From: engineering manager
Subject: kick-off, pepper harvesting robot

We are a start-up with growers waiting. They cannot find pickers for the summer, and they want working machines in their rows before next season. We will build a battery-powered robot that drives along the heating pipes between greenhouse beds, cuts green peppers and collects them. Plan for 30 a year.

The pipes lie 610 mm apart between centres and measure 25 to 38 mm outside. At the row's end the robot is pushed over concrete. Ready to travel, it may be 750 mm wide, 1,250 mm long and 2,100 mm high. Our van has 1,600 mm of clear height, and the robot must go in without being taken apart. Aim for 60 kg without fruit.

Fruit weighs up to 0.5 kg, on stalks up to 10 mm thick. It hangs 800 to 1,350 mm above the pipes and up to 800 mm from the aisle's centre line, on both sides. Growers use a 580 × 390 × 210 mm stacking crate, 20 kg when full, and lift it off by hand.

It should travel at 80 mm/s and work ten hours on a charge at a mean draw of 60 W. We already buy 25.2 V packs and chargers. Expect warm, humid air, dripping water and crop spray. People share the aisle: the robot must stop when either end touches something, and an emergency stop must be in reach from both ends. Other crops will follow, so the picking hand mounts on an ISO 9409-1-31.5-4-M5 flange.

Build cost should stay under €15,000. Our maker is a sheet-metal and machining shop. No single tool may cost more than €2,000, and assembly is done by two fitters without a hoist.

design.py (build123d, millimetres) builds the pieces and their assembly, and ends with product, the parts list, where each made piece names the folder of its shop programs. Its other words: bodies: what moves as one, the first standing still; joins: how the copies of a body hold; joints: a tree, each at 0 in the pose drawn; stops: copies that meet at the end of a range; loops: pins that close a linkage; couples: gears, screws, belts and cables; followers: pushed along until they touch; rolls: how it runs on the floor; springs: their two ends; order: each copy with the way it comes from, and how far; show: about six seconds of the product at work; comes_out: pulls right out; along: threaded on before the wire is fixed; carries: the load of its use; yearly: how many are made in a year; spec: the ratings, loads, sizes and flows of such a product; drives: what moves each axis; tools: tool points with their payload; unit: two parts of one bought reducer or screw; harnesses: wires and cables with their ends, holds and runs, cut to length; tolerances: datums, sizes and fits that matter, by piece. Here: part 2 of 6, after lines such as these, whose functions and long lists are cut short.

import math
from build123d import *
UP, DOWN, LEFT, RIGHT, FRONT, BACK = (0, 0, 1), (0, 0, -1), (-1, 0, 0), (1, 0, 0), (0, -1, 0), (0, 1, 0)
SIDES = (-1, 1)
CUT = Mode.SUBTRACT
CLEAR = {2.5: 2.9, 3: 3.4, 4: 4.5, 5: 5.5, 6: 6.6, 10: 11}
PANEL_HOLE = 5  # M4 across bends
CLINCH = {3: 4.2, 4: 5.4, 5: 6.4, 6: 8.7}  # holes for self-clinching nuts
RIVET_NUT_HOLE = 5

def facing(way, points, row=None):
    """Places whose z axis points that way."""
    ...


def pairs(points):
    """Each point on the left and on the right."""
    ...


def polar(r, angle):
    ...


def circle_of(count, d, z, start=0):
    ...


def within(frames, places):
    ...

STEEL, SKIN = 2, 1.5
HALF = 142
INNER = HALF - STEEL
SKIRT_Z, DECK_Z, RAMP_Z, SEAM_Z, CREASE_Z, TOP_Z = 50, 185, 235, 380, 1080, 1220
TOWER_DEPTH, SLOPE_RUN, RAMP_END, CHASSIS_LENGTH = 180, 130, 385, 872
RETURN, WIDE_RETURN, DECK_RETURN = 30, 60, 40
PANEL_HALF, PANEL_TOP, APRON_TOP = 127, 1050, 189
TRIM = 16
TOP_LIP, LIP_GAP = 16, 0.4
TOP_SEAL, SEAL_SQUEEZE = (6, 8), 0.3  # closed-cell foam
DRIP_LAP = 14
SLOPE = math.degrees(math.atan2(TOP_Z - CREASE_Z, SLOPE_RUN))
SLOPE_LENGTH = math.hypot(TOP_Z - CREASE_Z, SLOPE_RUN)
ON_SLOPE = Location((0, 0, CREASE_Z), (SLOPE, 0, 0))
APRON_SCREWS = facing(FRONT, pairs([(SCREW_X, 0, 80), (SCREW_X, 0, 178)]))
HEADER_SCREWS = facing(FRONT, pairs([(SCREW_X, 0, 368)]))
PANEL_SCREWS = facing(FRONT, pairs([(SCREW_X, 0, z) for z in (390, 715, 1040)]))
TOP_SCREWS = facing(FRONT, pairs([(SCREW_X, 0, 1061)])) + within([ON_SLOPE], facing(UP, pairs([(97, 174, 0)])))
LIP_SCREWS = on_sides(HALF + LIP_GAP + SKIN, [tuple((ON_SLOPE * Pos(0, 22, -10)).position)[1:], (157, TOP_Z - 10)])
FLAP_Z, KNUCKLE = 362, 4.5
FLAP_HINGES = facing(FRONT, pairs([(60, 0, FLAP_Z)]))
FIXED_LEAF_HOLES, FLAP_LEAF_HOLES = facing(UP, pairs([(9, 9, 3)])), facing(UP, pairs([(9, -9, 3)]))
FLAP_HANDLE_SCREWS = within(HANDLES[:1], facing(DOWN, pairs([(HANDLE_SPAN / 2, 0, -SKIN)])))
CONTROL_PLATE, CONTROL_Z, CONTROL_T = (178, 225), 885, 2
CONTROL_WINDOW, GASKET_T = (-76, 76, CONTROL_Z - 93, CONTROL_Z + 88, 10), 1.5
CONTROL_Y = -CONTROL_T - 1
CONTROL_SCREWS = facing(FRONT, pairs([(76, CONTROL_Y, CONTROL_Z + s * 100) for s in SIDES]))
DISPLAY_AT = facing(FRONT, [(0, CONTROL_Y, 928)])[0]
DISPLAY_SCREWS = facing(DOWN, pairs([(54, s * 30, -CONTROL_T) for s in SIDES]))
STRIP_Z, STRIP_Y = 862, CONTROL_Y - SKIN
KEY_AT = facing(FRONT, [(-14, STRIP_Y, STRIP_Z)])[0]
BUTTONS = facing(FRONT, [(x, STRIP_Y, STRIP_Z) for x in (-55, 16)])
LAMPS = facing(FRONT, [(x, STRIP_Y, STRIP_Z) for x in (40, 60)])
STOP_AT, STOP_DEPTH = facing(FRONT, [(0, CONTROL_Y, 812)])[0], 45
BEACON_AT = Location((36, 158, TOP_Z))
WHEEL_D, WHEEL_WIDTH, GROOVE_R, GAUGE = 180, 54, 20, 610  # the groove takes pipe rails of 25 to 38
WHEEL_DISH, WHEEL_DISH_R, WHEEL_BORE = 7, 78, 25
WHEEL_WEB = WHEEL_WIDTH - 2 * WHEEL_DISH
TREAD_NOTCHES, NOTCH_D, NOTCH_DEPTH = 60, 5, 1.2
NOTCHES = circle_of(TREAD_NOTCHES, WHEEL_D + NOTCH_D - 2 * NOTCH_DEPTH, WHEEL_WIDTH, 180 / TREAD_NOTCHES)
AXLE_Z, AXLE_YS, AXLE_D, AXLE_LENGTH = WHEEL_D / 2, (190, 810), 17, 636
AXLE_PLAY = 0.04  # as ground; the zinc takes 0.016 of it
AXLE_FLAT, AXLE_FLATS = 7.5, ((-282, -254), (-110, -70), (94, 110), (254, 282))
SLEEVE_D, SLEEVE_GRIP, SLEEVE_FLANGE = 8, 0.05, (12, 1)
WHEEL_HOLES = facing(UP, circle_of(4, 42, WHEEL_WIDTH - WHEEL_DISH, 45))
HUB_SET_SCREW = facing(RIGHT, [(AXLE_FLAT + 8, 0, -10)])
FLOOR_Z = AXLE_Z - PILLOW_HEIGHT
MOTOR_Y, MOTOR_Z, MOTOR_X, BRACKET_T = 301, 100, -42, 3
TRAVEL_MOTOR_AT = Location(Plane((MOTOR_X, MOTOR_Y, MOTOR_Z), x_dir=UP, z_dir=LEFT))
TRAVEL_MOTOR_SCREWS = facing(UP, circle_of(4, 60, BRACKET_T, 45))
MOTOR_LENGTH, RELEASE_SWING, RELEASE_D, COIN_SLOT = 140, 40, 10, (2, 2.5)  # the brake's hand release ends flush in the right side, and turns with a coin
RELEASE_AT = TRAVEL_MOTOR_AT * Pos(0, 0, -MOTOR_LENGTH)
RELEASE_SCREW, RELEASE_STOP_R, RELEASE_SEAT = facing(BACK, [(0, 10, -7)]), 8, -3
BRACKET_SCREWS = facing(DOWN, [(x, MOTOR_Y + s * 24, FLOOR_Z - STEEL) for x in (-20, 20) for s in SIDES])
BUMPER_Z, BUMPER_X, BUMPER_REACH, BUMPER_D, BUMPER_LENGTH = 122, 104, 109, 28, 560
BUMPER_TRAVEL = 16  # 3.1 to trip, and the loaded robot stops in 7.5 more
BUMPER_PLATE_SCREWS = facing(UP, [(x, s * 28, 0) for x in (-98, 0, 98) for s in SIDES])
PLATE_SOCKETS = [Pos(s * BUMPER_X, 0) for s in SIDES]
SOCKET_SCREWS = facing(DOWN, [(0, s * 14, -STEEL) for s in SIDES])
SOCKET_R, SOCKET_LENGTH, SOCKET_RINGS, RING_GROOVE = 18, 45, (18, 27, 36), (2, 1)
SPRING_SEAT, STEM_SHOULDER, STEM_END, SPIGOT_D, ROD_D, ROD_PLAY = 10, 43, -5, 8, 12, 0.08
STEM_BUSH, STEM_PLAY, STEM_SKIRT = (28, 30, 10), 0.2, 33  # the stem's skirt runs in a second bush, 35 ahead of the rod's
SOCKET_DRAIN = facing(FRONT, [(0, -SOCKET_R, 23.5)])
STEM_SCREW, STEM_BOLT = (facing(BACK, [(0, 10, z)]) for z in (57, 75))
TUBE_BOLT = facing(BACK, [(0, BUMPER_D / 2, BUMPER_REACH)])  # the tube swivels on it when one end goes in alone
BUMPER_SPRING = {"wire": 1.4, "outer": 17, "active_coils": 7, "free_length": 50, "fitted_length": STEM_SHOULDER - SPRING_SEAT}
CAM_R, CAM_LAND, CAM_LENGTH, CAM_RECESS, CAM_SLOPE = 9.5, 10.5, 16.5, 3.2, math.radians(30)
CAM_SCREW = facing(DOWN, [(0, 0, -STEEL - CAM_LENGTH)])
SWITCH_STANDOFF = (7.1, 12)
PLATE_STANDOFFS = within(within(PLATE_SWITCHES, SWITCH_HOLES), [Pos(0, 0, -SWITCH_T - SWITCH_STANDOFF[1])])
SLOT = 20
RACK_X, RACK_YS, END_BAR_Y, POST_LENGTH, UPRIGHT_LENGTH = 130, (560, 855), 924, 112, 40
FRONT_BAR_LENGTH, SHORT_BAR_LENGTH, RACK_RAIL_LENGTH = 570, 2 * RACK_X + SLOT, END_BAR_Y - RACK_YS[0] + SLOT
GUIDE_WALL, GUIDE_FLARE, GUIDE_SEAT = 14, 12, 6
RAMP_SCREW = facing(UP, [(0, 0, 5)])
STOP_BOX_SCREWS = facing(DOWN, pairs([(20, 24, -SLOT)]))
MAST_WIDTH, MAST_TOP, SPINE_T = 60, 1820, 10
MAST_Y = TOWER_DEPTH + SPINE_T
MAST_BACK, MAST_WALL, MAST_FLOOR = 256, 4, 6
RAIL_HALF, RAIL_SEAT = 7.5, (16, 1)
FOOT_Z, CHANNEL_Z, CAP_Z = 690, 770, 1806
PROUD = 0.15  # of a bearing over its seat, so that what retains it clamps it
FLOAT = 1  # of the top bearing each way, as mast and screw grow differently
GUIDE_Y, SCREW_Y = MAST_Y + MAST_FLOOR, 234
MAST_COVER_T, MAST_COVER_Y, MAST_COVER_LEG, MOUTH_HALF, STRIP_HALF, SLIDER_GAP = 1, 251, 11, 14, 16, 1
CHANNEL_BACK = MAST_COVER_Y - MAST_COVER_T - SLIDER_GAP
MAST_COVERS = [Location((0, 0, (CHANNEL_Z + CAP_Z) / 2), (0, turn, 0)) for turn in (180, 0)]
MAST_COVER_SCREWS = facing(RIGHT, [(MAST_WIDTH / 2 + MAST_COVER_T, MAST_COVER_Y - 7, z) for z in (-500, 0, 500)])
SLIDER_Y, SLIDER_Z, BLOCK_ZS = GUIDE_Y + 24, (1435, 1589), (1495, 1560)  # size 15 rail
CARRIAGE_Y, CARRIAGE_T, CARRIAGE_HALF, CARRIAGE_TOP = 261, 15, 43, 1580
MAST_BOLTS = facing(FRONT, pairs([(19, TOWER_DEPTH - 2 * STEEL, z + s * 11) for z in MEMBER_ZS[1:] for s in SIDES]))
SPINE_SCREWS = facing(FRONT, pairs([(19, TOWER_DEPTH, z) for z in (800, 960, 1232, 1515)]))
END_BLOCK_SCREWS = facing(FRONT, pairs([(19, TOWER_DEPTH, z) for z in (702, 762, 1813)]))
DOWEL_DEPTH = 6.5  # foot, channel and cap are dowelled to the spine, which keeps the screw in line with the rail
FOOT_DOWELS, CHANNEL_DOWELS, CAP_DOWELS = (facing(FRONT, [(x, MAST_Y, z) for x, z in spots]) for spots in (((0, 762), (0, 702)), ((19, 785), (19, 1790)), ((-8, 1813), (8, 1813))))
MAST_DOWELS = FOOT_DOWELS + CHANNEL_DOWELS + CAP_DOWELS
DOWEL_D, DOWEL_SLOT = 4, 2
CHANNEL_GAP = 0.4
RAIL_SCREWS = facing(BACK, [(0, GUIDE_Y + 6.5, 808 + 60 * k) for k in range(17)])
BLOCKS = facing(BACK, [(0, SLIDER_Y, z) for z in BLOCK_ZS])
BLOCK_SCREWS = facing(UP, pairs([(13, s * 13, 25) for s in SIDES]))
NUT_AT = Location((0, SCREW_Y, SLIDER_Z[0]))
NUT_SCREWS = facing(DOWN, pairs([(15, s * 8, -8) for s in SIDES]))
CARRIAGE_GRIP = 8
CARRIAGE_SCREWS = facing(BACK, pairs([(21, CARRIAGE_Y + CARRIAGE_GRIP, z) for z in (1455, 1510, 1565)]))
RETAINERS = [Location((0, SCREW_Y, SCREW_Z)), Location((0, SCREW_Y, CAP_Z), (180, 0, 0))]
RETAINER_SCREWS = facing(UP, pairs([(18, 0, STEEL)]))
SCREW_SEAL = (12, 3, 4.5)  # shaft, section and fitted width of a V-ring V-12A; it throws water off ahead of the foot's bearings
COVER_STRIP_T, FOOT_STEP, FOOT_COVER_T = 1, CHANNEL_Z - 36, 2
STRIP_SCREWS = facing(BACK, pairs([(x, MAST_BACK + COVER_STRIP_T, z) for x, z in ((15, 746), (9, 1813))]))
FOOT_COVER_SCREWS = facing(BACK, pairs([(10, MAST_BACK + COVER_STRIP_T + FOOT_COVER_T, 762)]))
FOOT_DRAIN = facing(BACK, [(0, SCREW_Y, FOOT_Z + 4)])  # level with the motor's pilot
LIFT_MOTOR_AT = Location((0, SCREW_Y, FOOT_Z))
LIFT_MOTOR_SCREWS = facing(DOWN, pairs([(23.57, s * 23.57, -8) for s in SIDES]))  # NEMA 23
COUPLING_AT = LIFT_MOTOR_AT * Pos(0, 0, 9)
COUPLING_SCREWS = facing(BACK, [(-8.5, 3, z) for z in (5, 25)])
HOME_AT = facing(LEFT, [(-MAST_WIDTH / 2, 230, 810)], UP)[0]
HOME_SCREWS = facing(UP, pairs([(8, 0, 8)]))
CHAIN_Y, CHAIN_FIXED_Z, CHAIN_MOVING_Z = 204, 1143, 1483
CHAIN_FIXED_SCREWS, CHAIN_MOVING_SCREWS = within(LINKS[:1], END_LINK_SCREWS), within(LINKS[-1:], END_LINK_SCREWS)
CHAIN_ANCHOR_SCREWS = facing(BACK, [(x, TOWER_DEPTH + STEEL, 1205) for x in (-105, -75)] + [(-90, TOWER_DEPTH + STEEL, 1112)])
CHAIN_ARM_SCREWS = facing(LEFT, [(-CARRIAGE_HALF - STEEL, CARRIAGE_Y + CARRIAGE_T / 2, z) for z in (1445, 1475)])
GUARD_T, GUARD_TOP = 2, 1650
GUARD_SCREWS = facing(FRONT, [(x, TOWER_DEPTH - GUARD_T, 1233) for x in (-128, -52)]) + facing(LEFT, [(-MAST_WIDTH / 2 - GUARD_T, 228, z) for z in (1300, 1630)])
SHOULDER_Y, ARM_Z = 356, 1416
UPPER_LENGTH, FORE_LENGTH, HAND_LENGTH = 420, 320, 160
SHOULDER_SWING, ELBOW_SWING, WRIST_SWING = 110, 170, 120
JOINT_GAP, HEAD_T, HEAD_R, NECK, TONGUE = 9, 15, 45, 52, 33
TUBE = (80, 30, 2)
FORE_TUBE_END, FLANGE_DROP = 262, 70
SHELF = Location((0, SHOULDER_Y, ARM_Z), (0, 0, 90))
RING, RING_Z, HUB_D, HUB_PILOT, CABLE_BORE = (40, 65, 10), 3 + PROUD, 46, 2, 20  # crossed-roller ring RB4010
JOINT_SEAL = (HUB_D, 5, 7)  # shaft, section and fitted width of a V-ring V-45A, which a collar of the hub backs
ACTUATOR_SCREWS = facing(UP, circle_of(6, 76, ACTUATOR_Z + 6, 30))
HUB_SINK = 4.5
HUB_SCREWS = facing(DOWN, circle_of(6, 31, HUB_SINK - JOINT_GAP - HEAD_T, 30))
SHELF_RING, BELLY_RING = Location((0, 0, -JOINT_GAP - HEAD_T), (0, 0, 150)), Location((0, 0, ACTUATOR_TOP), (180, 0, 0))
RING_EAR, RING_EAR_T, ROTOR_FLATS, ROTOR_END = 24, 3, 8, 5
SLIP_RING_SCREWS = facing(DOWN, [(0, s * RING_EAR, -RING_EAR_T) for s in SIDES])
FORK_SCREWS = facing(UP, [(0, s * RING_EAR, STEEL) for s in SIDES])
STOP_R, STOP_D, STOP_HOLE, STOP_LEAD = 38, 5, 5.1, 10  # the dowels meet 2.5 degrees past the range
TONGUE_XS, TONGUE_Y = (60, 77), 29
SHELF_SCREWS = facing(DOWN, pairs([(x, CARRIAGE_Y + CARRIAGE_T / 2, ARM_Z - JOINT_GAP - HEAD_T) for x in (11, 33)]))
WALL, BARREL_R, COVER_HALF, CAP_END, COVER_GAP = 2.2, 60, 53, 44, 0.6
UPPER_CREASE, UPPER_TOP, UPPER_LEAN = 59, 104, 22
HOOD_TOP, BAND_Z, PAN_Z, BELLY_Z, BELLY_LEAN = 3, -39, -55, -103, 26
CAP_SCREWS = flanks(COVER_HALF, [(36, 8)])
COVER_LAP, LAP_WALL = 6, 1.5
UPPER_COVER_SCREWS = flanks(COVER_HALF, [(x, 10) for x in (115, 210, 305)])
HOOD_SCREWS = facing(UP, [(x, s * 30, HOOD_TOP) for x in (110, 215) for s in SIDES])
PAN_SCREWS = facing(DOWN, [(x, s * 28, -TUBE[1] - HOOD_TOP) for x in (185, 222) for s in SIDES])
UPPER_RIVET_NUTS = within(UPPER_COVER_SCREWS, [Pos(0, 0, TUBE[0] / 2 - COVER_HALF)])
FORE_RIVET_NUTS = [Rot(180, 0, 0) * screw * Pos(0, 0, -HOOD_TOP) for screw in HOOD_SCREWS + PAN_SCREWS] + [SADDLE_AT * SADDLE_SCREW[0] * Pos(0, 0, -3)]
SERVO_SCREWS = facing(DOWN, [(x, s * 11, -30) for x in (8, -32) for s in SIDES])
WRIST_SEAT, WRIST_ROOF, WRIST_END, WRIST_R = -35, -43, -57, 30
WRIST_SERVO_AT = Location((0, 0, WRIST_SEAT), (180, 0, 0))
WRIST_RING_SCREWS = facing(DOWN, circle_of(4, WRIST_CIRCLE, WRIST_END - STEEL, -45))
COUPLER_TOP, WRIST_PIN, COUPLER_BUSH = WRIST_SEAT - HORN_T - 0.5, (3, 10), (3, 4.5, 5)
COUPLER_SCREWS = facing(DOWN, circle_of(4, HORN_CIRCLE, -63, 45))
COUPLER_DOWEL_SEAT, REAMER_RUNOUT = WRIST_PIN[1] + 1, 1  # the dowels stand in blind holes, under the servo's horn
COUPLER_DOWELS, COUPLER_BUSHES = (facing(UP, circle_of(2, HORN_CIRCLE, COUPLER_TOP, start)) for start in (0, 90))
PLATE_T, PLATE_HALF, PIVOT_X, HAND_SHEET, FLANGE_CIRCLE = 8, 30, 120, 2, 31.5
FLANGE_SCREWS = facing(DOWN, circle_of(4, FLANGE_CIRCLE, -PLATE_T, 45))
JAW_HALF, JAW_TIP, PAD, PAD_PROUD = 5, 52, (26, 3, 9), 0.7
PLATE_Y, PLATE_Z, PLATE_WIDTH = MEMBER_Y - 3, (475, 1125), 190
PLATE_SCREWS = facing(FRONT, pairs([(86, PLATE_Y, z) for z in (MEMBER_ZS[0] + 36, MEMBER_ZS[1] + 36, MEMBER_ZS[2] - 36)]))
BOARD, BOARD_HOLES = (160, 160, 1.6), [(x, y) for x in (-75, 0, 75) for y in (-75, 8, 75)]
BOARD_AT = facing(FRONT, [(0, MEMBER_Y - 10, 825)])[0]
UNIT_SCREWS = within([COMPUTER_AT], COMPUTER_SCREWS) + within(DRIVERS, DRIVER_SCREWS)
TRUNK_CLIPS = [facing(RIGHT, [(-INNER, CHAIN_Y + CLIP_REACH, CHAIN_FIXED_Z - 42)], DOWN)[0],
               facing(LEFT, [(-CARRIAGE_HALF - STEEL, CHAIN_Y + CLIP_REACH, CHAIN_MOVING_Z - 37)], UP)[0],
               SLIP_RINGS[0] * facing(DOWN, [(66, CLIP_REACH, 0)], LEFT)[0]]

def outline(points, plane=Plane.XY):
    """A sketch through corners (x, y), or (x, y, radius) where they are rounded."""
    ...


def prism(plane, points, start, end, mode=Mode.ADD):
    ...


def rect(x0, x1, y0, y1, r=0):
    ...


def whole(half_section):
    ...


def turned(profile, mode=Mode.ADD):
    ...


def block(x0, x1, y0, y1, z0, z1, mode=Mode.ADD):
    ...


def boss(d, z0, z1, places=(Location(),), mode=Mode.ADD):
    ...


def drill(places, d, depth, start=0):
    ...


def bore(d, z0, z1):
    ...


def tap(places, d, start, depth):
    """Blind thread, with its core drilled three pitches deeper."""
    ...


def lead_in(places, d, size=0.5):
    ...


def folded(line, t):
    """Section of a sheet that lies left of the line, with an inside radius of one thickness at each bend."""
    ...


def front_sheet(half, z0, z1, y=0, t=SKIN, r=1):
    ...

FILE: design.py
def make_apron():
    with BuildPart() as part:
        front_sheet(PANEL_HALF, SKIRT_Z, APRON_TOP)
        drill(APRON_SCREWS, PANEL_HOLE, 2)
        with BuildSketch(Plane.XZ):
            with Locations(*[(s * PANEL_HALF, BUMPER_Z) for s in SIDES]):
                SlotCenterToCenter(2 * (PANEL_HALF - BUMPER_X), 2 * SOCKET_R + 2)
        extrude(amount=-SKIN, mode=CUT)
    return part.part


def make_battery_flap():
    with BuildPart() as part:
        front_sheet(PANEL_HALF - 1, APRON_TOP + 2, FLAP_Z - 1)
        drill(within(FLAP_HINGES, FLAP_LEAF_HOLES), CLINCH[3], 5)
        drill(FLAP_HANDLE_SCREWS, CLEAR[4], 2)
    return part.part


def make_flap_header():
    with BuildPart() as part:
        front_sheet(PANEL_HALF, FLAP_Z + 1, SEAM_Z - 0.5)
        drill(within(FLAP_HINGES, FIXED_LEAF_HOLES), CLINCH[3], 5)
        drill(HEADER_SCREWS, PANEL_HOLE, 2)
    return part.part


def make_front_panel():
    with BuildPart() as part:
        front_sheet(PANEL_HALF, SEAM_Z + 0.5, PANEL_TOP)
        prism(Plane.XZ, rect(*CONTROL_WINDOW), -2, 0, CUT)
        drill(PANEL_SCREWS, PANEL_HOLE, 2)
        drill(CONTROL_SCREWS, CLINCH[4], 5)
    return part.part


def make_top_cover():
    """Slope and top have lips that lap down over the tower's sides, mitred at the creases."""
    back, edge = TOWER_DEPTH - 0.5, HALF + LIP_GAP + SKIN
    root, mitre = edge - 2 * SKIN - 2, 1 + (TOP_LIP - 2 * SKIN) * math.tan(math.radians(SLOPE / 2))
    with BuildPart() as part:
        prism(Plane.YZ, folded([(back, TOP_Z), (SLOPE_RUN, TOP_Z), (0, CREASE_Z), (0, PANEL_TOP + 1)], SKIN), -root, root)
        for face, end, end_mitre in ((ON_SLOPE, SLOPE_LENGTH - 2, mitre), (Pos(0, SLOPE_RUN, TOP_Z), back - SLOPE_RUN, 0)):
            for s in SIDES:
                with BuildPart():
                    section = folded([(s * (root - 1), 0), (s * edge, 0), (s * edge, -2 * SKIN - 1)][::-s], SKIN)
                    prism(Plane(face * Rot(90, 0, 0)), section, -end, -2)
                    lip = [(2, -2 * SKIN - 1), (end, -2 * SKIN - 1), (end - end_mitre, -TOP_LIP, 2), (mitre, -TOP_LIP, 2)]
                    prism(Plane(face * facing(RIGHT, [(0, 0, 0)])[0]), lip, *sorted((s * edge, s * (edge - SKIN))))
        drill(TOP_SCREWS + LIP_SCREWS, PANEL_HOLE, 2, -1)
        drill([BEACON_AT], 12.3, 2)
    return part.part


def make_top_seal():  # under the cover's rear edge; the tower's back presses it
    deep, high = TOP_SEAL
    back = TOWER_DEPTH - STEEL + SEAL_SQUEEZE * deep
    with BuildPart() as part:
        block(STEEL - INNER, INNER - STEEL, back - deep, back, TOP_Z - SKIN - high, TOP_Z - SKIN)
    return part.part


def make_drip_strip():  # behind the seam of top cover and front panel
    with BuildPart() as part:
        front_sheet(HALF - RETURN - 0.5, PANEL_TOP - DRIP_LAP, PANEL_TOP + DRIP_LAP, SKIN)
    return part.part


def make_control_gasket():
    half, high = (size / 2 - 1 for size in CONTROL_PLATE)
    with BuildPart() as part:
        front_sheet(half, CONTROL_Z - high, CONTROL_Z + high, CONTROL_Y + CONTROL_T, GASKET_T, 3)
        prism(Plane.XZ, rect(*CONTROL_WINDOW), -2, 2, CUT)
        drill(CONTROL_SCREWS, CLEAR[4], 5)
    return part.part


def control_holes():
    drill([KEY_AT], 16.3, 4)
    drill(BUTTONS + LAMPS, 12.3, 4)


def make_control_plate():
    with BuildPart() as part:
        front_sheet(CONTROL_PLATE[0] / 2, CONTROL_Z - CONTROL_PLATE[1] / 2, CONTROL_Z + CONTROL_PLATE[1] / 2, CONTROL_Y, CONTROL_T, 4)
        with Locations(DISPLAY_AT):
            Box(97, 69, 6, mode=CUT)
        drill(within([DISPLAY_AT], DISPLAY_SCREWS), CLEAR[3], 3)
        control_holes()
        drill([STOP_AT], 22.3, 3)  # IEC 60947-5-1
        drill(CONTROL_SCREWS, CLEAR[4], 3)
    return part.part


def make_button_strip():
    with BuildPart() as part:
        front_sheet(72, STRIP_Z - 17, STRIP_Z + 17, STRIP_Y, r=3)
        control_holes()
    return part.part


UPPER_TRIM_LENGTH, LOWER_TRIM_LENGTH = PANEL_TOP - SEAM_Z - 1, SEAM_Z - SKIRT_Z


def corner_trim(length):
    with BuildPart() as part:
        prism(Plane.XY, [(0, 0), (TRIM, 0), (TRIM, SKIN), (SKIN, SKIN), (SKIN, TRIM), (0, TRIM)], -length / 2, length / 2)
    return part.part


def make_upper_trim():
    return corner_trim(UPPER_TRIM_LENGTH)


def make_lower_trim():
    return corner_trim(LOWER_TRIM_LENGTH)


def make_electronics_plate():
    with BuildPart() as part:
        front_sheet(PLATE_WIDTH / 2, *PLATE_Z, PLATE_Y, 3, 5)
        drill(PLATE_SCREWS, PANEL_HOLE, 4)
        drill(UNIT_SCREWS, CLINCH[4], 7)
        drill([BOARD_AT * Pos(x, y) for x, y in BOARD_HOLES], 4.2, 11)
    return part.part


def make_power_board():
    with BuildPart() as part:
        with BuildSketch():
            Rectangle(*BOARD[:2])
            with Locations(*BOARD_HOLES):
                Circle(1.6, mode=CUT)
        extrude(amount=BOARD[2])
    return part.part


# ================================================================ running gear
def make_wheel():
    r, w = WHEEL_D / 2, WHEEL_WIDTH
    with BuildPart() as part:
        half = [(WHEEL_BORE / 2, WHEEL_DISH + 0.5), (WHEEL_BORE / 2 + 0.5, WHEEL_DISH), (WHEEL_DISH_R, WHEEL_DISH), (WHEEL_DISH_R + 2, 0), (r - 1, 0), (r, 1)]
        turned(half + [(x, w - z) for x, z in half[::-1]])
        with Locations((0, 0, w / 2)):
            Torus(r, GROOVE_R, mode=CUT)
        drill(facing(UP, circle_of(6, 96, w)), 25, w)
        drill(WHEEL_HOLES, SLEEVE_D - SLEEVE_GRIP, w)
        drill(facing(UP, NOTCHES), NOTCH_D, w)
    return part.part


def make_wheel_hub():
    r, seat, end = AXLE_D / 2, WHEEL_BORE / 2 - 0.05, WHEEL_WIDTH - WHEEL_DISH - 1
    with BuildPart() as part:
        turned([(r, -15.5), (r + 0.5, -16), (15.5, -16), (16, -15.5), (16, -4), (27.5, -4), (28, -3.5), (28, WHEEL_DISH), (seat, WHEEL_DISH), (seat, end - 1), (seat - 1, end), (r + 0.5, end), (r, end - 0.5)])
        drill(WHEEL_HOLES, 5, WHEEL_WIDTH, WHEEL_WEB)
        drill(HUB_SET_SCREW, 6, 12, -1)
    return part.part


def make_axle():
    with BuildPart() as part:
        Cylinder((AXLE_D - AXLE_PLAY) / 2, AXLE_LENGTH, rotation=(0, -90, 0))
        chamfer(part.edges().filter_by(GeomType.CIRCLE), 1)
        for x0, x1 in AXLE_FLATS:
            block(x0, x1, -AXLE_D, AXLE_D, AXLE_FLAT, AXLE_D, CUT)
    return part.part


def make_motor_bracket():
    with BuildPart() as part:
        x = MOTOR_X - BRACKET_T
        prism(Plane.XZ, folded([(x, MOTOR_Z + 32), (x, FLOOR_Z), (32, FLOOR_Z)], BRACKET_T), -MOTOR_Y - 35, -MOTOR_Y + 35)
        drill([TRAVEL_MOTOR_AT], 24.3, 0, -4)
        drill(within([TRAVEL_MOTOR_AT], TRAVEL_MOTOR_SCREWS), CLEAR[5], 4)
        drill(BRACKET_SCREWS, CLINCH[5], 6)
    return part.part


def make_release_spindle():
    end, (wide, deep) = RELEASE_AT.position.X - HALF, COIN_SLOT
    with BuildPart() as part:
        boss(RELEASE_D, end, RELEASE_SEAT - 0.3)
        block(-RELEASE_D, RELEASE_D, -wide / 2, wide / 2, end, end + deep, CUT)  # upright while the brake is set
        drill(RELEASE_SCREW, 3, 16)
    return part.part


def make_bumper_plate():
    half, ear = HALF - RETURN - 1, BUMPER_X + SOCKET_R + 1
    with BuildPart() as part:
        right = [(half, -36, 4), (half, -SOCKET_R, 0.5), (ear, -SOCKET_R, 4), (ear, SOCKET_R, 4), (half, SOCKET_R, 0.5), (half, 36, 4)]
        prism(Plane.XY, whole(right), -STEEL, 0)
        drill(PLATE_SOCKETS, ROD_D + 1, STEEL)
        drill(within(PLATE_SOCKETS, SOCKET_SCREWS) + BUMPER_PLATE_SCREWS, CLEAR[4], STEEL)
        drill(PLATE_STANDOFFS, SWITCH_STANDOFF[0], 0, -STEEL)
    return part.part


def make_bumper_socket():
    r, end, stop, seat, shoulder = SOCKET_R, SOCKET_LENGTH, STEM_SKIRT - BUMPER_TRAVEL, STEM_BUSH[1] / 2, SOCKET_LENGTH - STEM_BUSH[2]
    with BuildPart() as part:
        turned([(7, 0.5), (7.5, 0), (r - 0.5, 0), (r, 0.5), (r, end - 1), (r - 1, end), (seat + 0.3, end), (seat, end - 0.3), (seat, shoulder), (seat - 0.5, shoulder), (seat - 0.5, stop),
                (10.2, stop), (10.2, SPRING_SEAT - 1), (7, SPRING_SEAT - 1)])
        for z in SOCKET_RINGS:
            turned(rect(r - RING_GROOVE[1], r + 1, z, z + RING_GROOVE[0]), CUT)
        tap(SOCKET_SCREWS, 4, STEEL, 12)
        drill(SOCKET_DRAIN, 3, 5)
    return part.part


def make_bumper_rod():
    spigot, r, end = SPIGOT_D / 2 - 0.05, (ROD_D - ROD_PLAY) / 2, BUMPER_REACH + ROD_D / 2
    with BuildPart() as part:
        turned([(0, STEM_END), (spigot - 0.5, STEM_END), (spigot, STEM_END + 0.5), (spigot, -STEEL), (r - 0.5, -STEEL), (r, 0.5 - STEEL), (r, end - 1), (r - 1, end), (0, end)])
        tap(CAM_SCREW, 4, 0, 27)
        drill(STEM_SCREW + TUBE_BOLT, 4, BUMPER_D)
        drill(STEM_BOLT, 6, BUMPER_D)
    return part.part


def make_bumper_stem():
    hole, r, nose, well = ROD_D / 2, (STEM_BUSH[0] - STEM_PLAY) / 2, BUMPER_REACH - BUMPER_D / 2 - 1, BUMPER_SPRING["outer"] / 2 + 0.75
    with BuildPart() as part:
        turned([(hole, STEM_SHOULDER + 0.3), (hole + 0.3, STEM_SHOULDER), (well, STEM_SHOULDER), (well, STEM_SKIRT), (r - 0.5, STEM_SKIRT), (r, STEM_SKIRT + 0.5),
                (r, nose - 13), (12.5, nose - 6), (9, nose), (hole + 0.3, nose), (hole, nose - 0.3)])
        for place, d, head in ((STEM_SCREW, 4, 8.5), (STEM_BOLT, 6, 11.5)):
            drill(place, CLEAR[d], 8)
            drill(place, head, 0, -5)
    return part.part


def make_stem_cam():
    tip, floor = -STEEL - CAM_LENGTH, -STEEL - CAM_RECESS
    with BuildPart() as part:
        turned([(0, -STEEL), (CAM_R, -STEEL), (CAM_R, -STEEL - CAM_LAND), (CAM_R - (CAM_LENGTH - CAM_LAND) * math.tan(CAM_SLOPE), tip), (0, tip)])
        bore(SPIGOT_D, floor, -STEEL)
        bore(CLEAR[4], tip, floor)
    return part.part


def coil(spring):
    """The room of a compression spring as fitted."""
    with BuildPart() as part:
        turned(rect(spring["outer"] / 2 - spring["wire"], spring["outer"] / 2, 0, spring["fitted_length"]))
    return part.part


def make_bumper_spring():
    return coil(BUMPER_SPRING)


def make_bumper_tube():
    with BuildPart() as part:
        with BuildSketch(Plane.YZ):
            Circle(BUMPER_D / 2)
            Circle(BUMPER_D / 2 - 2, mode=CUT)
        extrude(amount=BUMPER_LENGTH / 2, both=True)
        drill(facing(DOWN, pairs([(BUMPER_X, 0, -BUMPER_D / 2)])), ROD_D + 2, 8)
        drill(facing(BACK, pairs([(BUMPER_X, BUMPER_D / 2, 0)])), CLEAR[4], BUMPER_D)
    return part.part


# ================================================================ rack
SLOT_QUARTER = [(10, -9.5), (10, -3), (8, -3), (8, -5.5), (6.8, -5.5), (4.2, -2.9), (4.2, 2.9), (6.8, 5.5), (8, 5.5), (8, 3), (10, 3), (10, 9.5)]
SLOT_SECTION = [(c * x - s * y, s * x + c * y) for c, s in ((1, 0), (0, 1), (-1, 0), (0, -1)) for x, y in SLOT_QUARTER]
SLOT_CORE, SLOT_DEPTH = 4.2, 5.8


def slot_profile(length, thread=0, upright_holes=(), level_holes=(), sunk=True):
    """A length along z, its core tapped M5 at both ends, with cross holes along x and y."""
    with BuildPart() as part:
        prism(Plane.XY, SLOT_SECTION, -length / 2, length / 2)
        bore(SLOT_CORE, -length / 2, length / 2)
        if thread:
            drill(facing(UP, [(0, 0, length / 2)]) + facing(DOWN, [(0, 0, -length / 2)]), 5, thread)
        if holes := facing(RIGHT, [(SLOT / 2, 0, z) for z in upright_holes]) + facing(BACK, [(0, SLOT / 2, z) for z in level_holes]):
            drill(holes, CLEAR[5], SLOT)
            if sunk:
                drill(holes[:len(upright_holes)], 9, SLOT_DEPTH)
    return part.part


def make_rack_post():
    return slot_profile(POST_LENGTH, 13)


def make_rack_upright():
    return slot_profile(UPRIGHT_LENGTH, 13)


def make_rack_rail():
    middle = (RACK_YS[0] + END_BAR_Y) / 2
    return slot_profile(RACK_RAIL_LENGTH, 0, [y - middle for y in (*RACK_YS, END_BAR_Y)], sunk=False)


def make_front_bar():
    return slot_profile(FRONT_BAR_LENGTH, 13, (-RACK_X, RACK_X))


def make_rear_bar():
    return slot_profile(SHORT_BAR_LENGTH, 0, (-RACK_X, RACK_X), [p.position.X for p in STOP_BOX_SCREWS])


def make_left_crate_guide():
    """Cups the end of the front bar, and is flared to lead the crate in; the origin is the middle of that end."""
    face, top, knee = -10.2, 46, 28
    with BuildPart() as part:
        prism(Plane.XY, [(-GUIDE_WALL, face - GUIDE_WALL, 3), (92, face - GUIDE_WALL), (92, face), (0, face), (0, 45), (-GUIDE_WALL, 45)], -14, top)
        loft([outline(rect(-flare, 100, face - flare, 50), Plane.XY.offset(z)) for z, flare in ((knee, 0), (top, GUIDE_FLARE))], mode=CUT)
        block(0, 92, face, 14, -14, 9)
        block(0, 92, face, -face, face, 9, CUT)
        panel = [(-1, -7), (9, -7), (9, knee), (2, 39), (-1, 39)]
        prism(Plane.YZ, [(face - GUIDE_WALL + depth, z) for depth, z in panel], -4, 85, CUT)
        prism(Plane.XZ, [(depth - GUIDE_WALL, max(z, 12)) for depth, z in panel], -38, 10, CUT)
        drill(facing(LEFT, [(-GUIDE_SEAT, 0, 0)]), CLEAR[5], GUIDE_SEAT)
        drill(facing(LEFT, [(-GUIDE_WALL, 0, 0)]), 11, GUIDE_WALL - GUIDE_SEAT)
    return part.part


def make_right_crate_guide():
    with BuildPart() as part:
        add(mirror(make_left_crate_guide(), Plane.YZ, mode=Mode.PRIVATE))
    return part.part


def make_crate_ramp():
    half = SLOT / 2
    with BuildPart() as part:
        prism(Plane.YZ, [(-half, 0), (half, 0), (half, 28, 1), (half - 3, 28, 1), (-half, 1)], -12, 12)
        for s in SIDES:
            block(s * 6, s * 12, -2.8, 2.8, -1.5, 0)
        drill(RAMP_SCREW, CLEAR[4], 6)
        drill(RAMP_SCREW, 8.5, 0, -30)
    return part.part


# ================================================================ lift
MAST_HALF, MAST_INNER = MAST_WIDTH / 2, MAST_WIDTH / 2 - MAST_WALL
MAST_SECTION = [(s * x, y) for s in SIDES for x, y in [(MAST_HALF, MAST_Y), (MAST_HALF, CHANNEL_BACK), (MAST_INNER, CHANNEL_BACK), (MAST_INNER, GUIDE_Y), (12, GUIDE_Y), (12, GUIDE_Y + RAIL_SEAT[1])][::s]]


def dowel_seats(pair, depth):
    """A reamed hole, and a slot that points at it."""
    hole, slot = pair
    drill([hole], DOWEL_D, depth)
    with BuildSketch(Plane(slot.position, x_dir=hole.position - slot.position, z_dir=BACK), mode=Mode.PRIVATE) as sketch:
        SlotCenterToCenter(DOWEL_SLOT, DOWEL_D)
    extrude(sketch.sketch, amount=depth, dir=BACK, mode=CUT)


def make_mast_spine():
    with BuildPart() as part:
        block(-MAST_HALF, MAST_HALF, TOWER_DEPTH, MAST_Y, FOOT_Z, MAST_TOP)
        drill(SPINE_SCREWS + END_BLOCK_SCREWS, CLEAR[4], SPINE_T)
        lead_in(SPINE_SCREWS + END_BLOCK_SCREWS, CLEAR[4], 2.25)
        drill(MAST_BOLTS, 6, 15)
        drill(MAST_DOWELS, DOWEL_D, 0, -DOWEL_DEPTH)
    return part.part

def make_mast_channel():
    with BuildPart() as part:
        prism(Plane.XY, MAST_SECTION, CHANNEL_Z + CHANNEL_GAP, CAP_Z - CHANNEL_GAP)
        block(-RAIL_HALF, RAIL_SEAT[0] - RAIL_HALF, GUIDE_Y, GUIDE_Y + RAIL_SEAT[1], CHANNEL_Z, CAP_Z, CUT)
        drill(SPINE_SCREWS + RAIL_SCREWS, 4, 17)
        dowel_seats(CHANNEL_DOWELS, DOWEL_DEPTH)
        drill(GUARD_SCREWS[2:], 4, 7)
        drill(within([HOME_AT], HOME_SCREWS) + within(MAST_COVERS, MAST_COVER_SCREWS), 3, 13)
    return part.part


def make_mast_cover():
    side, half = MAST_HALF + MAST_COVER_T, (CAP_Z - CHANNEL_Z) / 2 - CHANNEL_GAP
    with BuildPart() as part:
        prism(Plane.XY, folded([(side, MAST_COVER_Y - MAST_COVER_LEG), (side, MAST_COVER_Y), (MOUTH_HALF, MAST_COVER_Y)], MAST_COVER_T), -half, half)
        drill(MAST_COVER_SCREWS, CLEAR[3], 2)
    return part.part


def make_mast_foot():
    with BuildPart() as part:
        block(-MAST_HALF, MAST_HALF, MAST_Y, MAST_BACK, FOOT_Z, CHANNEL_Z)
        block(-MAST_HALF, MAST_HALF, MAST_Y, SCREW_Y + 29, FOOT_Z, FOOT_STEP)
        drill(RETAINERS[:1], 22, 14)  # two 608 bearings
        lead_in([Pos(0, SCREW_Y, CHANNEL_Z)], 22)
        drill(RETAINERS[:1], 19, 30)
        drill([LIFT_MOTOR_AT], 30, 0, -58)
        drill([LIFT_MOTOR_AT], 38.2, 0, -2.5)  # NEMA 23 pilot
        drill(within([COUPLING_AT], COUPLING_SCREWS), 8, 0, -30)  # in line with the coupling's clamp screws
        dowel_seats(FOOT_DOWELS, DOWEL_DEPTH)
        tap(within([LIFT_MOTOR_AT], LIFT_MOTOR_SCREWS), 4, 8, 18)
        tap(END_BLOCK_SCREWS[:4], 4, SPINE_T, 22)
        tap(within(RETAINERS[:1], RETAINER_SCREWS), 3, STEEL, 9)
        tap(STRIP_SCREWS[:2], 3, COVER_STRIP_T, 7.5)
        tap(FOOT_COVER_SCREWS, 3, COVER_STRIP_T + FOOT_COVER_T, 9.5)
        drill(FOOT_DRAIN, 5, 0, -30)
    return part.part


def make_mast_cap():
    with BuildPart() as part:
        block(-MAST_HALF, MAST_HALF, MAST_Y, MAST_BACK, CAP_Z, MAST_TOP)
        drill(RETAINERS[1:], 22, 7 + 2 * FLOAT)  # 608 bearing
        lead_in(RETAINERS[1:], 22)
        drill(RETAINERS[1:], 17, 11)
        dowel_seats(CAP_DOWELS, DOWEL_DEPTH)
        tap(END_BLOCK_SCREWS[4:], 4, SPINE_T, 22)
        tap(within(RETAINERS[1:], RETAINER_SCREWS), 3, STEEL, 9)
        tap(STRIP_SCREWS[2:], 3, 1, 7.5)
    return part.part


def make_bearing_retainer():  # the lower one is bedded in sealant
    with BuildPart() as part:
        prism(Plane.XY, rect(-24, 24, -15, 15, 4), 0, STEEL)
        bore(SCREW_SEAL[0] + 1, 0, STEEL)
        drill(RETAINER_SCREWS, CLEAR[3], 3)
    return part.part


def make_cover_strip():
    half, low, top = MAST_HALF, FOOT_STEP + 1, MAST_TOP - 1
    with BuildPart() as part:
        prism(Plane.XZ, whole([(half, low, 2), (half, CHANNEL_Z, 2), (STRIP_HALF, CHANNEL_Z, 1), (STRIP_HALF, top, 2)]), -MAST_BACK - COVER_STRIP_T, -MAST_BACK)
        drill(STRIP_SCREWS + FOOT_COVER_SCREWS, 4, 4)  # with room to pull it taut
    return part.part


def make_foot_cover():
    with BuildPart() as part:
        front_sheet(MAST_HALF, FOOT_STEP + 1, CHANNEL_Z, MAST_BACK + COVER_STRIP_T, FOOT_COVER_T, 2)
        drill(STRIP_SCREWS[:2], 7.5, 0, -3)
        drill(FOOT_COVER_SCREWS, CLEAR[3], 3)
        lead_in(FOOT_COVER_SCREWS, CLEAR[3], 1.66)
    return part.part


def make_slider():
    with BuildPart() as part:
        block(-25, 25, SLIDER_Y, CARRIAGE_Y, *SLIDER_Z)
        block(-STRIP_HALF - SLIDER_GAP, STRIP_HALF + SLIDER_GAP, MAST_BACK - SLIDER_GAP, CARRIAGE_Y, *SLIDER_Z, CUT)  # the cover strip passes here
        for s in SIDES:
            block(s * (MOUTH_HALF - SLIDER_GAP), s * MAST_HALF, CHANNEL_BACK, MAST_COVER_Y + SLIDER_GAP, *SLIDER_Z, CUT)  # and the mast's covers here
        drill([NUT_AT], 25, 0, -32)  # the nut finds its place at the foot, and is then tightened
        drill([NUT_AT], 15, 0, SLIDER_Z[0] - SLIDER_Z[1])
        drill(within(BLOCKS, BLOCK_SCREWS), CLEAR[4], 26)
        drill(within(BLOCKS, BLOCK_SCREWS), 7.5, 0, -10)
        tap(within([NUT_AT], NUT_SCREWS), 4, 8, 17.5)
        drill(CARRIAGE_SCREWS, 4, CARRIAGE_GRIP + CARRIAGE_Y - MAST_COVER_Y)
    return part.part


def make_carriage_plate():
    with BuildPart() as part:
        bottom = ARM_Z - JOINT_GAP
        prism(Plane.XZ, [(-CARRIAGE_HALF, bottom), (CARRIAGE_HALF, bottom), (CARRIAGE_HALF, 1500), (30, CARRIAGE_TOP, 5), (-30, CARRIAGE_TOP, 5), (-CARRIAGE_HALF, 1500)], -CARRIAGE_Y - CARRIAGE_T, -CARRIAGE_Y)
        drill(CARRIAGE_SCREWS, CLEAR[4], CARRIAGE_GRIP)
        drill(CARRIAGE_SCREWS, 8, 0, CARRIAGE_GRIP - CARRIAGE_T)
        tap(SHELF_SCREWS, 6, HEAD_T, 32)
        tap(CHAIN_ARM_SCREWS, 4, STEEL, 11.5)
    return part.part


def hub_seat(face):
    """Pilot recess, way for the slip ring, and counterbored screw holes for a joint hub that stands on this face."""
    heads = within([face * Pos(0, 0, JOINT_GAP)], HUB_SCREWS)
    drill([face], HUB_D, HUB_PILOT)
    lead_in([face], HUB_D)
    drill([face], CABLE_BORE, HEAD_T)
    lead_in([face * Location((0, 0, -HEAD_T), (180, 0, 0))], CABLE_BORE)
    drill(heads, CLEAR[4], HEAD_T - HUB_SINK)
    drill(heads, 7.5, 0, -HUB_SINK)


SHELF_STOPS = facing(UP, [(*polar(STOP_R, s * (SHOULDER_SWING + STOP_LEAD)), -JOINT_GAP) for s in SIDES])


def make_shoulder_shelf():
    back = CARRIAGE_Y - SHOULDER_Y
    with BuildPart() as part:
        boss(2 * CARRIAGE_HALF, -JOINT_GAP - HEAD_T, -JOINT_GAP)
        block(back, 0, -CARRIAGE_HALF, CARRIAGE_HALF, -JOINT_GAP - HEAD_T, -JOINT_GAP)
        hub_seat(Pos(0, 0, -JOINT_GAP))
        drill(within([SHELF.inverse()], SHELF_SCREWS), CLEAR[6], HEAD_T)
        drill(SHELF_STOPS, STOP_HOLE, HEAD_T)
        tap(within([SHELF_RING], SLIP_RING_SCREWS), 3, RING_EAR_T, 9.5)
        tap([SHELF.inverse() * TRUNK_CLIPS[2]], 4, 0, 8)
    return part.part


def make_chain_anchor():
    with BuildPart() as part:
        prism(Plane.XY, folded([(-HALF, CHAIN_Y + 20), (-HALF, TOWER_DEPTH), (-40, TOWER_DEPTH)], STEEL), CHAIN_FIXED_Z - 51, 1245)
        drill(CHAIN_ANCHOR_SCREWS, PANEL_HOLE, 3)
        drill(CHAIN_FIXED_SCREWS, CLINCH[3], 7)
        drill(GUARD_SCREWS[:2] + TRUNK_CLIPS[:1], CLINCH[4], 5)
    return part.part


def make_chain_arm():
    with BuildPart() as part:
        prism(Plane.YZ, rect(CHAIN_Y - 18, CARRIAGE_Y + CARRIAGE_T, CHAIN_MOVING_Z - 46, CHAIN_MOVING_Z + 2, 3), -CARRIAGE_HALF - STEEL, -CARRIAGE_HALF)
        drill(CHAIN_ARM_SCREWS, CLEAR[4], 3)
        drill(CHAIN_MOVING_SCREWS, CLINCH[3], 7)
        drill(TRUNK_CLIPS[1:2], CLINCH[4], 3)
    return part.part


def make_chain_guard():
    y = TOWER_DEPTH - GUARD_T
    with BuildPart() as part:
        prism(Plane.XY, folded([(-INNER, y), (-MAST_HALF, y), (-MAST_HALF, MAST_COVER_Y - MAST_COVER_LEG - 2)], GUARD_T), TOP_Z + 2, GUARD_TOP)
        drill(GUARD_SCREWS, 5.5, 3)
    return part.part


# ================================================================ arm frame
def tongue_screws(xs, z=TUBE[1]):
    return facing(UP, [(x, s * TONGUE_Y, z) for x in xs for s in SIDES])


UPPER_TUBE_SCREWS = tongue_screws([*TONGUE_XS, *(UPPER_LENGTH - x for x in TONGUE_XS)])
FORE_TUBE_SCREWS = tongue_screws([*TONGUE_XS, *(FORE_TUBE_END + NECK - x for x in TONGUE_XS)])
TONGUE_HALF, TONGUE_Z = TUBE[0] / 2 - TUBE[2] - 0.2, (TUBE[2] + 0.3, TUBE[1] - TUBE[2])


def link_head():
    """Round head with a pocketed tongue that plugs into the link's tube."""
    boss(2 * HEAD_R, 0, HEAD_T)
    block(0, NECK, -HEAD_R, HEAD_R, 0, HEAD_T)
    block(NECK - 6, NECK + TONGUE, -TONGUE_HALF, TONGUE_HALF, *TONGUE_Z)
    prism(Plane.XY, rect(NECK + 3, NECK + TONGUE + 10, -20, 20, 7), 0, TUBE[1], CUT)
    boss(13, 0, TUBE[1], [Pos(NECK + 4.5, s * (TONGUE_HALF + 4.5)) for s in SIDES], CUT)  # corner reliefs
    tap(tongue_screws(TONGUE_XS), 5, TUBE[2], 14)
    tap(CAP_SCREWS, 3, COVER_HALF - HEAD_R, 17)


def make_joint_housing():
    with BuildPart() as part:
        link_head()
        bore(RING[1], RING_Z, HEAD_T)
        lead_in([Pos(0, 0, HEAD_T)], RING[1])
        bore(58, RING_Z - 1, RING_Z)
        bore(HUB_D + 2, 0, RING_Z)
        drill(ACTUATOR_SCREWS, 4, 22)
        drill([Pos(STOP_R, 0, HEAD_T)], STOP_HOLE, HEAD_T)
    return part.part


def make_elbow_anchor():
    with BuildPart() as part:
        link_head()
        hub_seat(Location((0, 0, 0), (180, 0, 0)))
        drill([Pos(-STOP_R, 0, HEAD_T)], STOP_HOLE, HEAD_T)
        tap(within([Pos(0, 0, HEAD_T)], FORK_SCREWS), 3, STEEL, 9)
    return part.part


def make_joint_hub():
    r, pilot, seat, low, top = CABLE_BORE / 2, HUB_D / 2 - 0.03, RING[0] / 2, -JOINT_GAP - HUB_PILOT, RING_Z + RING[2] - 0.2
    collar, back = HUB_D / 2 + 4, -JOINT_SEAL[2]
    with BuildPart() as part:
        turned([(r, low + 0.5), (r + 0.5, low), (pilot - 0.5, low), (pilot, low + 0.5), (pilot, 0.3 - JOINT_GAP), (collar, 0.3 - JOINT_GAP), (collar, back), (pilot, back),
                (pilot, RING_Z), (seat, RING_Z), (seat, top - 0.5), (seat - 0.5, top), (r + 0.5, top), (r, top - 0.5)])
        drill(HUB_SCREWS, CLEAR[4], 40)
    return part.part


def make_rotor_fork():
    half = ROTOR_FLATS / 2 + 0.15
    with BuildPart() as part:
        prism(Plane.XY, rect(-11, 7, -RING_EAR - 5, RING_EAR + 5, 5), 0, STEEL)
        prism(Plane.XY, rect(-5.5, 10, -half, half, 1), 0, STEEL, CUT)
        drill(FORK_SCREWS, CLEAR[3], STEEL)
    return part.part


def link_tube(end):
    w, h, wall = TUBE
    block(NECK, end, -w / 2, w / 2, 0, h)
    block(NECK, end, wall - w / 2, w / 2 - wall, wall, h - wall, CUT)


def make_upper_arm_tube():
    with BuildPart() as part:
        link_tube(UPPER_LENGTH - NECK)
        drill(UPPER_TUBE_SCREWS, CLEAR[5], 3)
        drill(UPPER_RIVET_NUTS, RIVET_NUT_HOLE, 3)
        lead_in(UPPER_RIVET_NUTS, RIVET_NUT_HOLE)
    return part.part


def make_forearm_tube():
    with BuildPart() as part:
        link_tube(FORE_TUBE_END)
        drill(FORE_TUBE_SCREWS, CLEAR[5], 3)
        drill(FORE_RIVET_NUTS, RIVET_NUT_HOLE, 3)
        lead_in(FORE_RIVET_NUTS, RIVET_NUT_HOLE)
    return part.part


def make_wrist_housing():
    end = FORE_TUBE_END - FORE_LENGTH
    x, y = polar(WRIST_R, math.degrees(math.atan2(TONGUE_HALF, end + 9) - math.acos(WRIST_R / math.hypot(TONGUE_HALF, end + 9))))
    with BuildPart() as part:
        boss(2 * WRIST_R, WRIST_END + PROUD, WRIST_SEAT)
        prism(Plane.XY, [(end, -TONGUE_HALF), (end + 9, -TONGUE_HALF), (x, -y), (x, y), (end + 9, TONGUE_HALF), (end, TONGUE_HALF)], WRIST_SEAT - 10, WRIST_SEAT)
        block(end, end + 9, -TONGUE_HALF, TONGUE_HALF, WRIST_SEAT, -TONGUE_Z[0])
        block(end - TONGUE, end + 9, -TONGUE_HALF, TONGUE_HALF, -TONGUE_Z[1], -TONGUE_Z[0])
        prism(Plane.XY, rect(end - TONGUE - 10, end - 3, -20, 20, 9), -TUBE[1], 0, CUT)
        tap(within([Location((-FORE_LENGTH, 0, 0), (180, 0, 0))], FORE_TUBE_SCREWS[4:]), 5, TUBE[2], 14)
        bore(32, WRIST_END, WRIST_ROOF)  # two 6804 bearings
        lead_in(facing(DOWN, [(0, 0, WRIST_END + PROUD)]), 32)
        bore(30, WRIST_ROOF, WRIST_ROOF + 2)
        bore(21, WRIST_ROOF, WRIST_SEAT)
        drill(within([WRIST_SERVO_AT], SERVO_SCREWS[:2]), 2.5, 36.5)
        drill(within([WRIST_SERVO_AT], SERVO_SCREWS[2:]), 2.5, 43)
        tap(WRIST_RING_SCREWS, 3, STEEL, 9)
    return part.part


def make_wrist_shaft():
    z = -FLANGE_DROP
    with BuildPart() as part:
        turned([(0, z + 7), (10, z + 7), (10, z + 0.5), (10.5, z), (20.5, z), (21, z + 0.5), (21, z + 8.5), (12, z + 8.5), (12, WRIST_END), (10, WRIST_END), (10, WRIST_ROOF - 0.7), (9.5, WRIST_ROOF - 0.2), (0, WRIST_ROOF - 0.2)])
        drill(COUPLER_SCREWS, CLEAR[2.5], 21)
        drill(COUPLER_DOWELS, WRIST_PIN[0], COUPLER_DOWEL_SEAT)
        drill(COUPLER_DOWELS, WRIST_PIN[0] - 0.2, COUPLER_DOWEL_SEAT + REAMER_RUNOUT)
        drill(within([Pos(0, 0, z)], FLANGE_SCREWS), 5, 17)  # ISO 9409-1-31.5-4-M5
        drill(facing(DOWN, circle_of(1, FLANGE_CIRCLE, z)), 5, 9)
    return part.part


def make_wrist_coupler():
    with BuildPart() as part:
        turned([(0, WRIST_ROOF), (12, WRIST_ROOF), (12, WRIST_ROOF + 1.5), (9.5, WRIST_ROOF + 1.5), (9.5, COUPLER_TOP), (0, COUPLER_TOP)])
        drill(COUPLER_SCREWS, 2.5, 27)
        drill(COUPLER_DOWELS, WRIST_PIN[0], 6)
        drill(COUPLER_BUSHES, COUPLER_BUSH[1], 6)
    return part.part


def make_wrist_ring():
    with BuildPart() as part:
        boss(2 * WRIST_R - 2, WRIST_END - STEEL, WRIST_END)
        bore(28, WRIST_END - STEEL, WRIST_END)
        drill(WRIST_RING_SCREWS, CLEAR[3], 3)
    return part.part


# ================================================================ arm covers
def roof(half, wall):
    """Half section of the upper arm's covers; with a wall, of the room inside."""
    return [(half - wall, wall), (half - wall, UPPER_CREASE - wall / 4, 12 - wall), (half - UPPER_LEAN - wall * 0.6, UPPER_TOP - wall, 8 - wall)]


def keel(half, wall):
    """Half section of the forearm at the elbow, upside down as its joint stands."""
    return [(half - wall, wall - HOOD_TOP, 8 - wall), (half - wall, -BAND_Z - wall / 4, 12 - wall), (half - BELLY_LEAN - wall * 0.7, -BELLY_Z - wall, 8 - wall)]


def barrel(section):
    """A round joint cover that runs out into the link's section."""
    for wall, mode in ((0, Mode.ADD), (WALL, CUT)):
        profile = section(BARREL_R, wall)
        turned([(0, profile[0][1]), *profile, (0, profile[-1][1])], mode)
        prism(Plane.YZ, whole(section(COVER_HALF, wall)), 0, BARREL_R, mode)
    block(CAP_END, 70, -70, 70, -10, 110, CUT)
    boss(9, -1, HEAD_R - COVER_HALF, CAP_SCREWS)
    drill(CAP_SCREWS, CLEAR[3], 9)


def make_upper_arm_cap():
    with BuildPart() as part:
        barrel(roof)
        bore(2 * HEAD_R + 1, 0, WALL)
        block(0, CAP_END, -HEAD_R - 0.5, HEAD_R + 0.5, 0, WALL, CUT)
    return part.part


def make_upper_arm_cover():
    x0, x1 = CAP_END + COVER_GAP, UPPER_LENGTH - CAP_END - COVER_GAP
    with BuildPart() as part:
        prism(Plane.YZ, whole(roof(COVER_HALF, 0)), x0, x1)
        prism(Plane.YZ, whole(roof(COVER_HALF, WALL)), x0, x1, CUT)
        block(x0, x1, -HEAD_R - 0.5, HEAD_R + 0.5, 0, WALL, CUT)
        for end, s in ((x0, -1), (x1, 1)):
            with BuildPart():  # a lip runs on under each cap, and leads drips down the flanks
                prism(Plane.YZ, whole(roof(COVER_HALF, WALL / 2)), *sorted((end, end - s * 3)))
                prism(Plane.YZ, whole(roof(COVER_HALF, WALL + COVER_GAP)), *sorted((end, end + s * COVER_LAP)))
                prism(Plane.YZ, whole(roof(COVER_HALF, WALL + COVER_GAP + LAP_WALL)), end - 10, end + 10, CUT)
                block(end - 10, end + 10, -60, 60, -1, HEAD_T, CUT)
        boss(9, -1, TUBE[0] / 2 - COVER_HALF, UPPER_COVER_SCREWS)
        drill(UPPER_COVER_SCREWS, CLEAR[3], 14)
    return part.part


def make_elbow_bowl():
    with BuildPart() as part:
        barrel(keel)
        bore(58, -HOOD_TOP, 0)
        block(0, CAP_END, -29, 29, -HOOD_TOP, 0, CUT)
    return part.part


def forearm_plan(inset, end=FORE_LENGTH + 48, corner=36):
    half = COVER_HALF - inset
    return [(0, -half), (end - inset, -half, corner - inset), (end - inset, half, corner - inset), (0, half)]


def make_forearm_hood():
    with BuildPart() as room:
        prism(Plane.XY, forearm_plan(WALL), BAND_Z, HOOD_TOP - WALL)
        fillet(room.edges().group_by(Axis.Z)[-1], 8 - WALL)
    with BuildPart() as part:
        prism(Plane.XY, forearm_plan(0), BAND_Z, HOOD_TOP)
        fillet(part.edges().group_by(Axis.Z)[-1], 8)
        add(room.part, mode=CUT)
        block(-1, CAP_END + COVER_GAP, -60, 60, -60, 10, CUT)
        boss(10, -1, -HOOD_TOP, HOOD_SCREWS)
        drill(HOOD_SCREWS, CLEAR[3], 4)
    return part.part


def make_forearm_pan():
    top = BAND_Z - COVER_GAP
    with BuildPart() as part:
        for wall, mode in ((0, Mode.ADD), (WALL, CUT)):
            w = wall * 1.2
            loft([outline(forearm_plan(w), Plane.XY.offset(top)), outline(forearm_plan(9 + wall * 0.7), Plane.XY.offset(PAN_Z + wall))], mode=mode)
            loft([outline(forearm_plan(1 + w, 190, 30), Plane.XY.offset(top)), outline(forearm_plan(BELLY_LEAN + wall * 0.7, 150, 38), Plane.XY.offset(BELLY_Z + wall))], mode=mode)
        block(-1, CAP_END + COVER_GAP, -60, 60, -110, 0, CUT)
        boss(11, -3, -TUBE[1] - 4 - PAN_Z, PAN_SCREWS)
        drill(PAN_SCREWS, 7, 0, -30)
        drill(PAN_SCREWS, CLEAR[3], 4)
        drill([Pos(FORE_LENGTH, 0, BAND_Z)], 2 * WRIST_R + 2, 20)
        prism(Plane.XY, rect(190, 245, -10, 10, 9), PAN_Z, BAND_Z, CUT)  # the hand's cable leaves here
        drill(facing(DOWN, [(70, 0, BELLY_Z)]), 4, 3)  # drain
    return part.part


# ================================================================ hand
WEB_BACK, FINGER_BACK, ANVIL_BACK, FINGER_FACE = -25, -18, -15, PAD_PROUD - PAD[1]
FINGER_FLANK = [(22, -PLATE_HALF, 5), (JAW_TIP, -12, 3)]
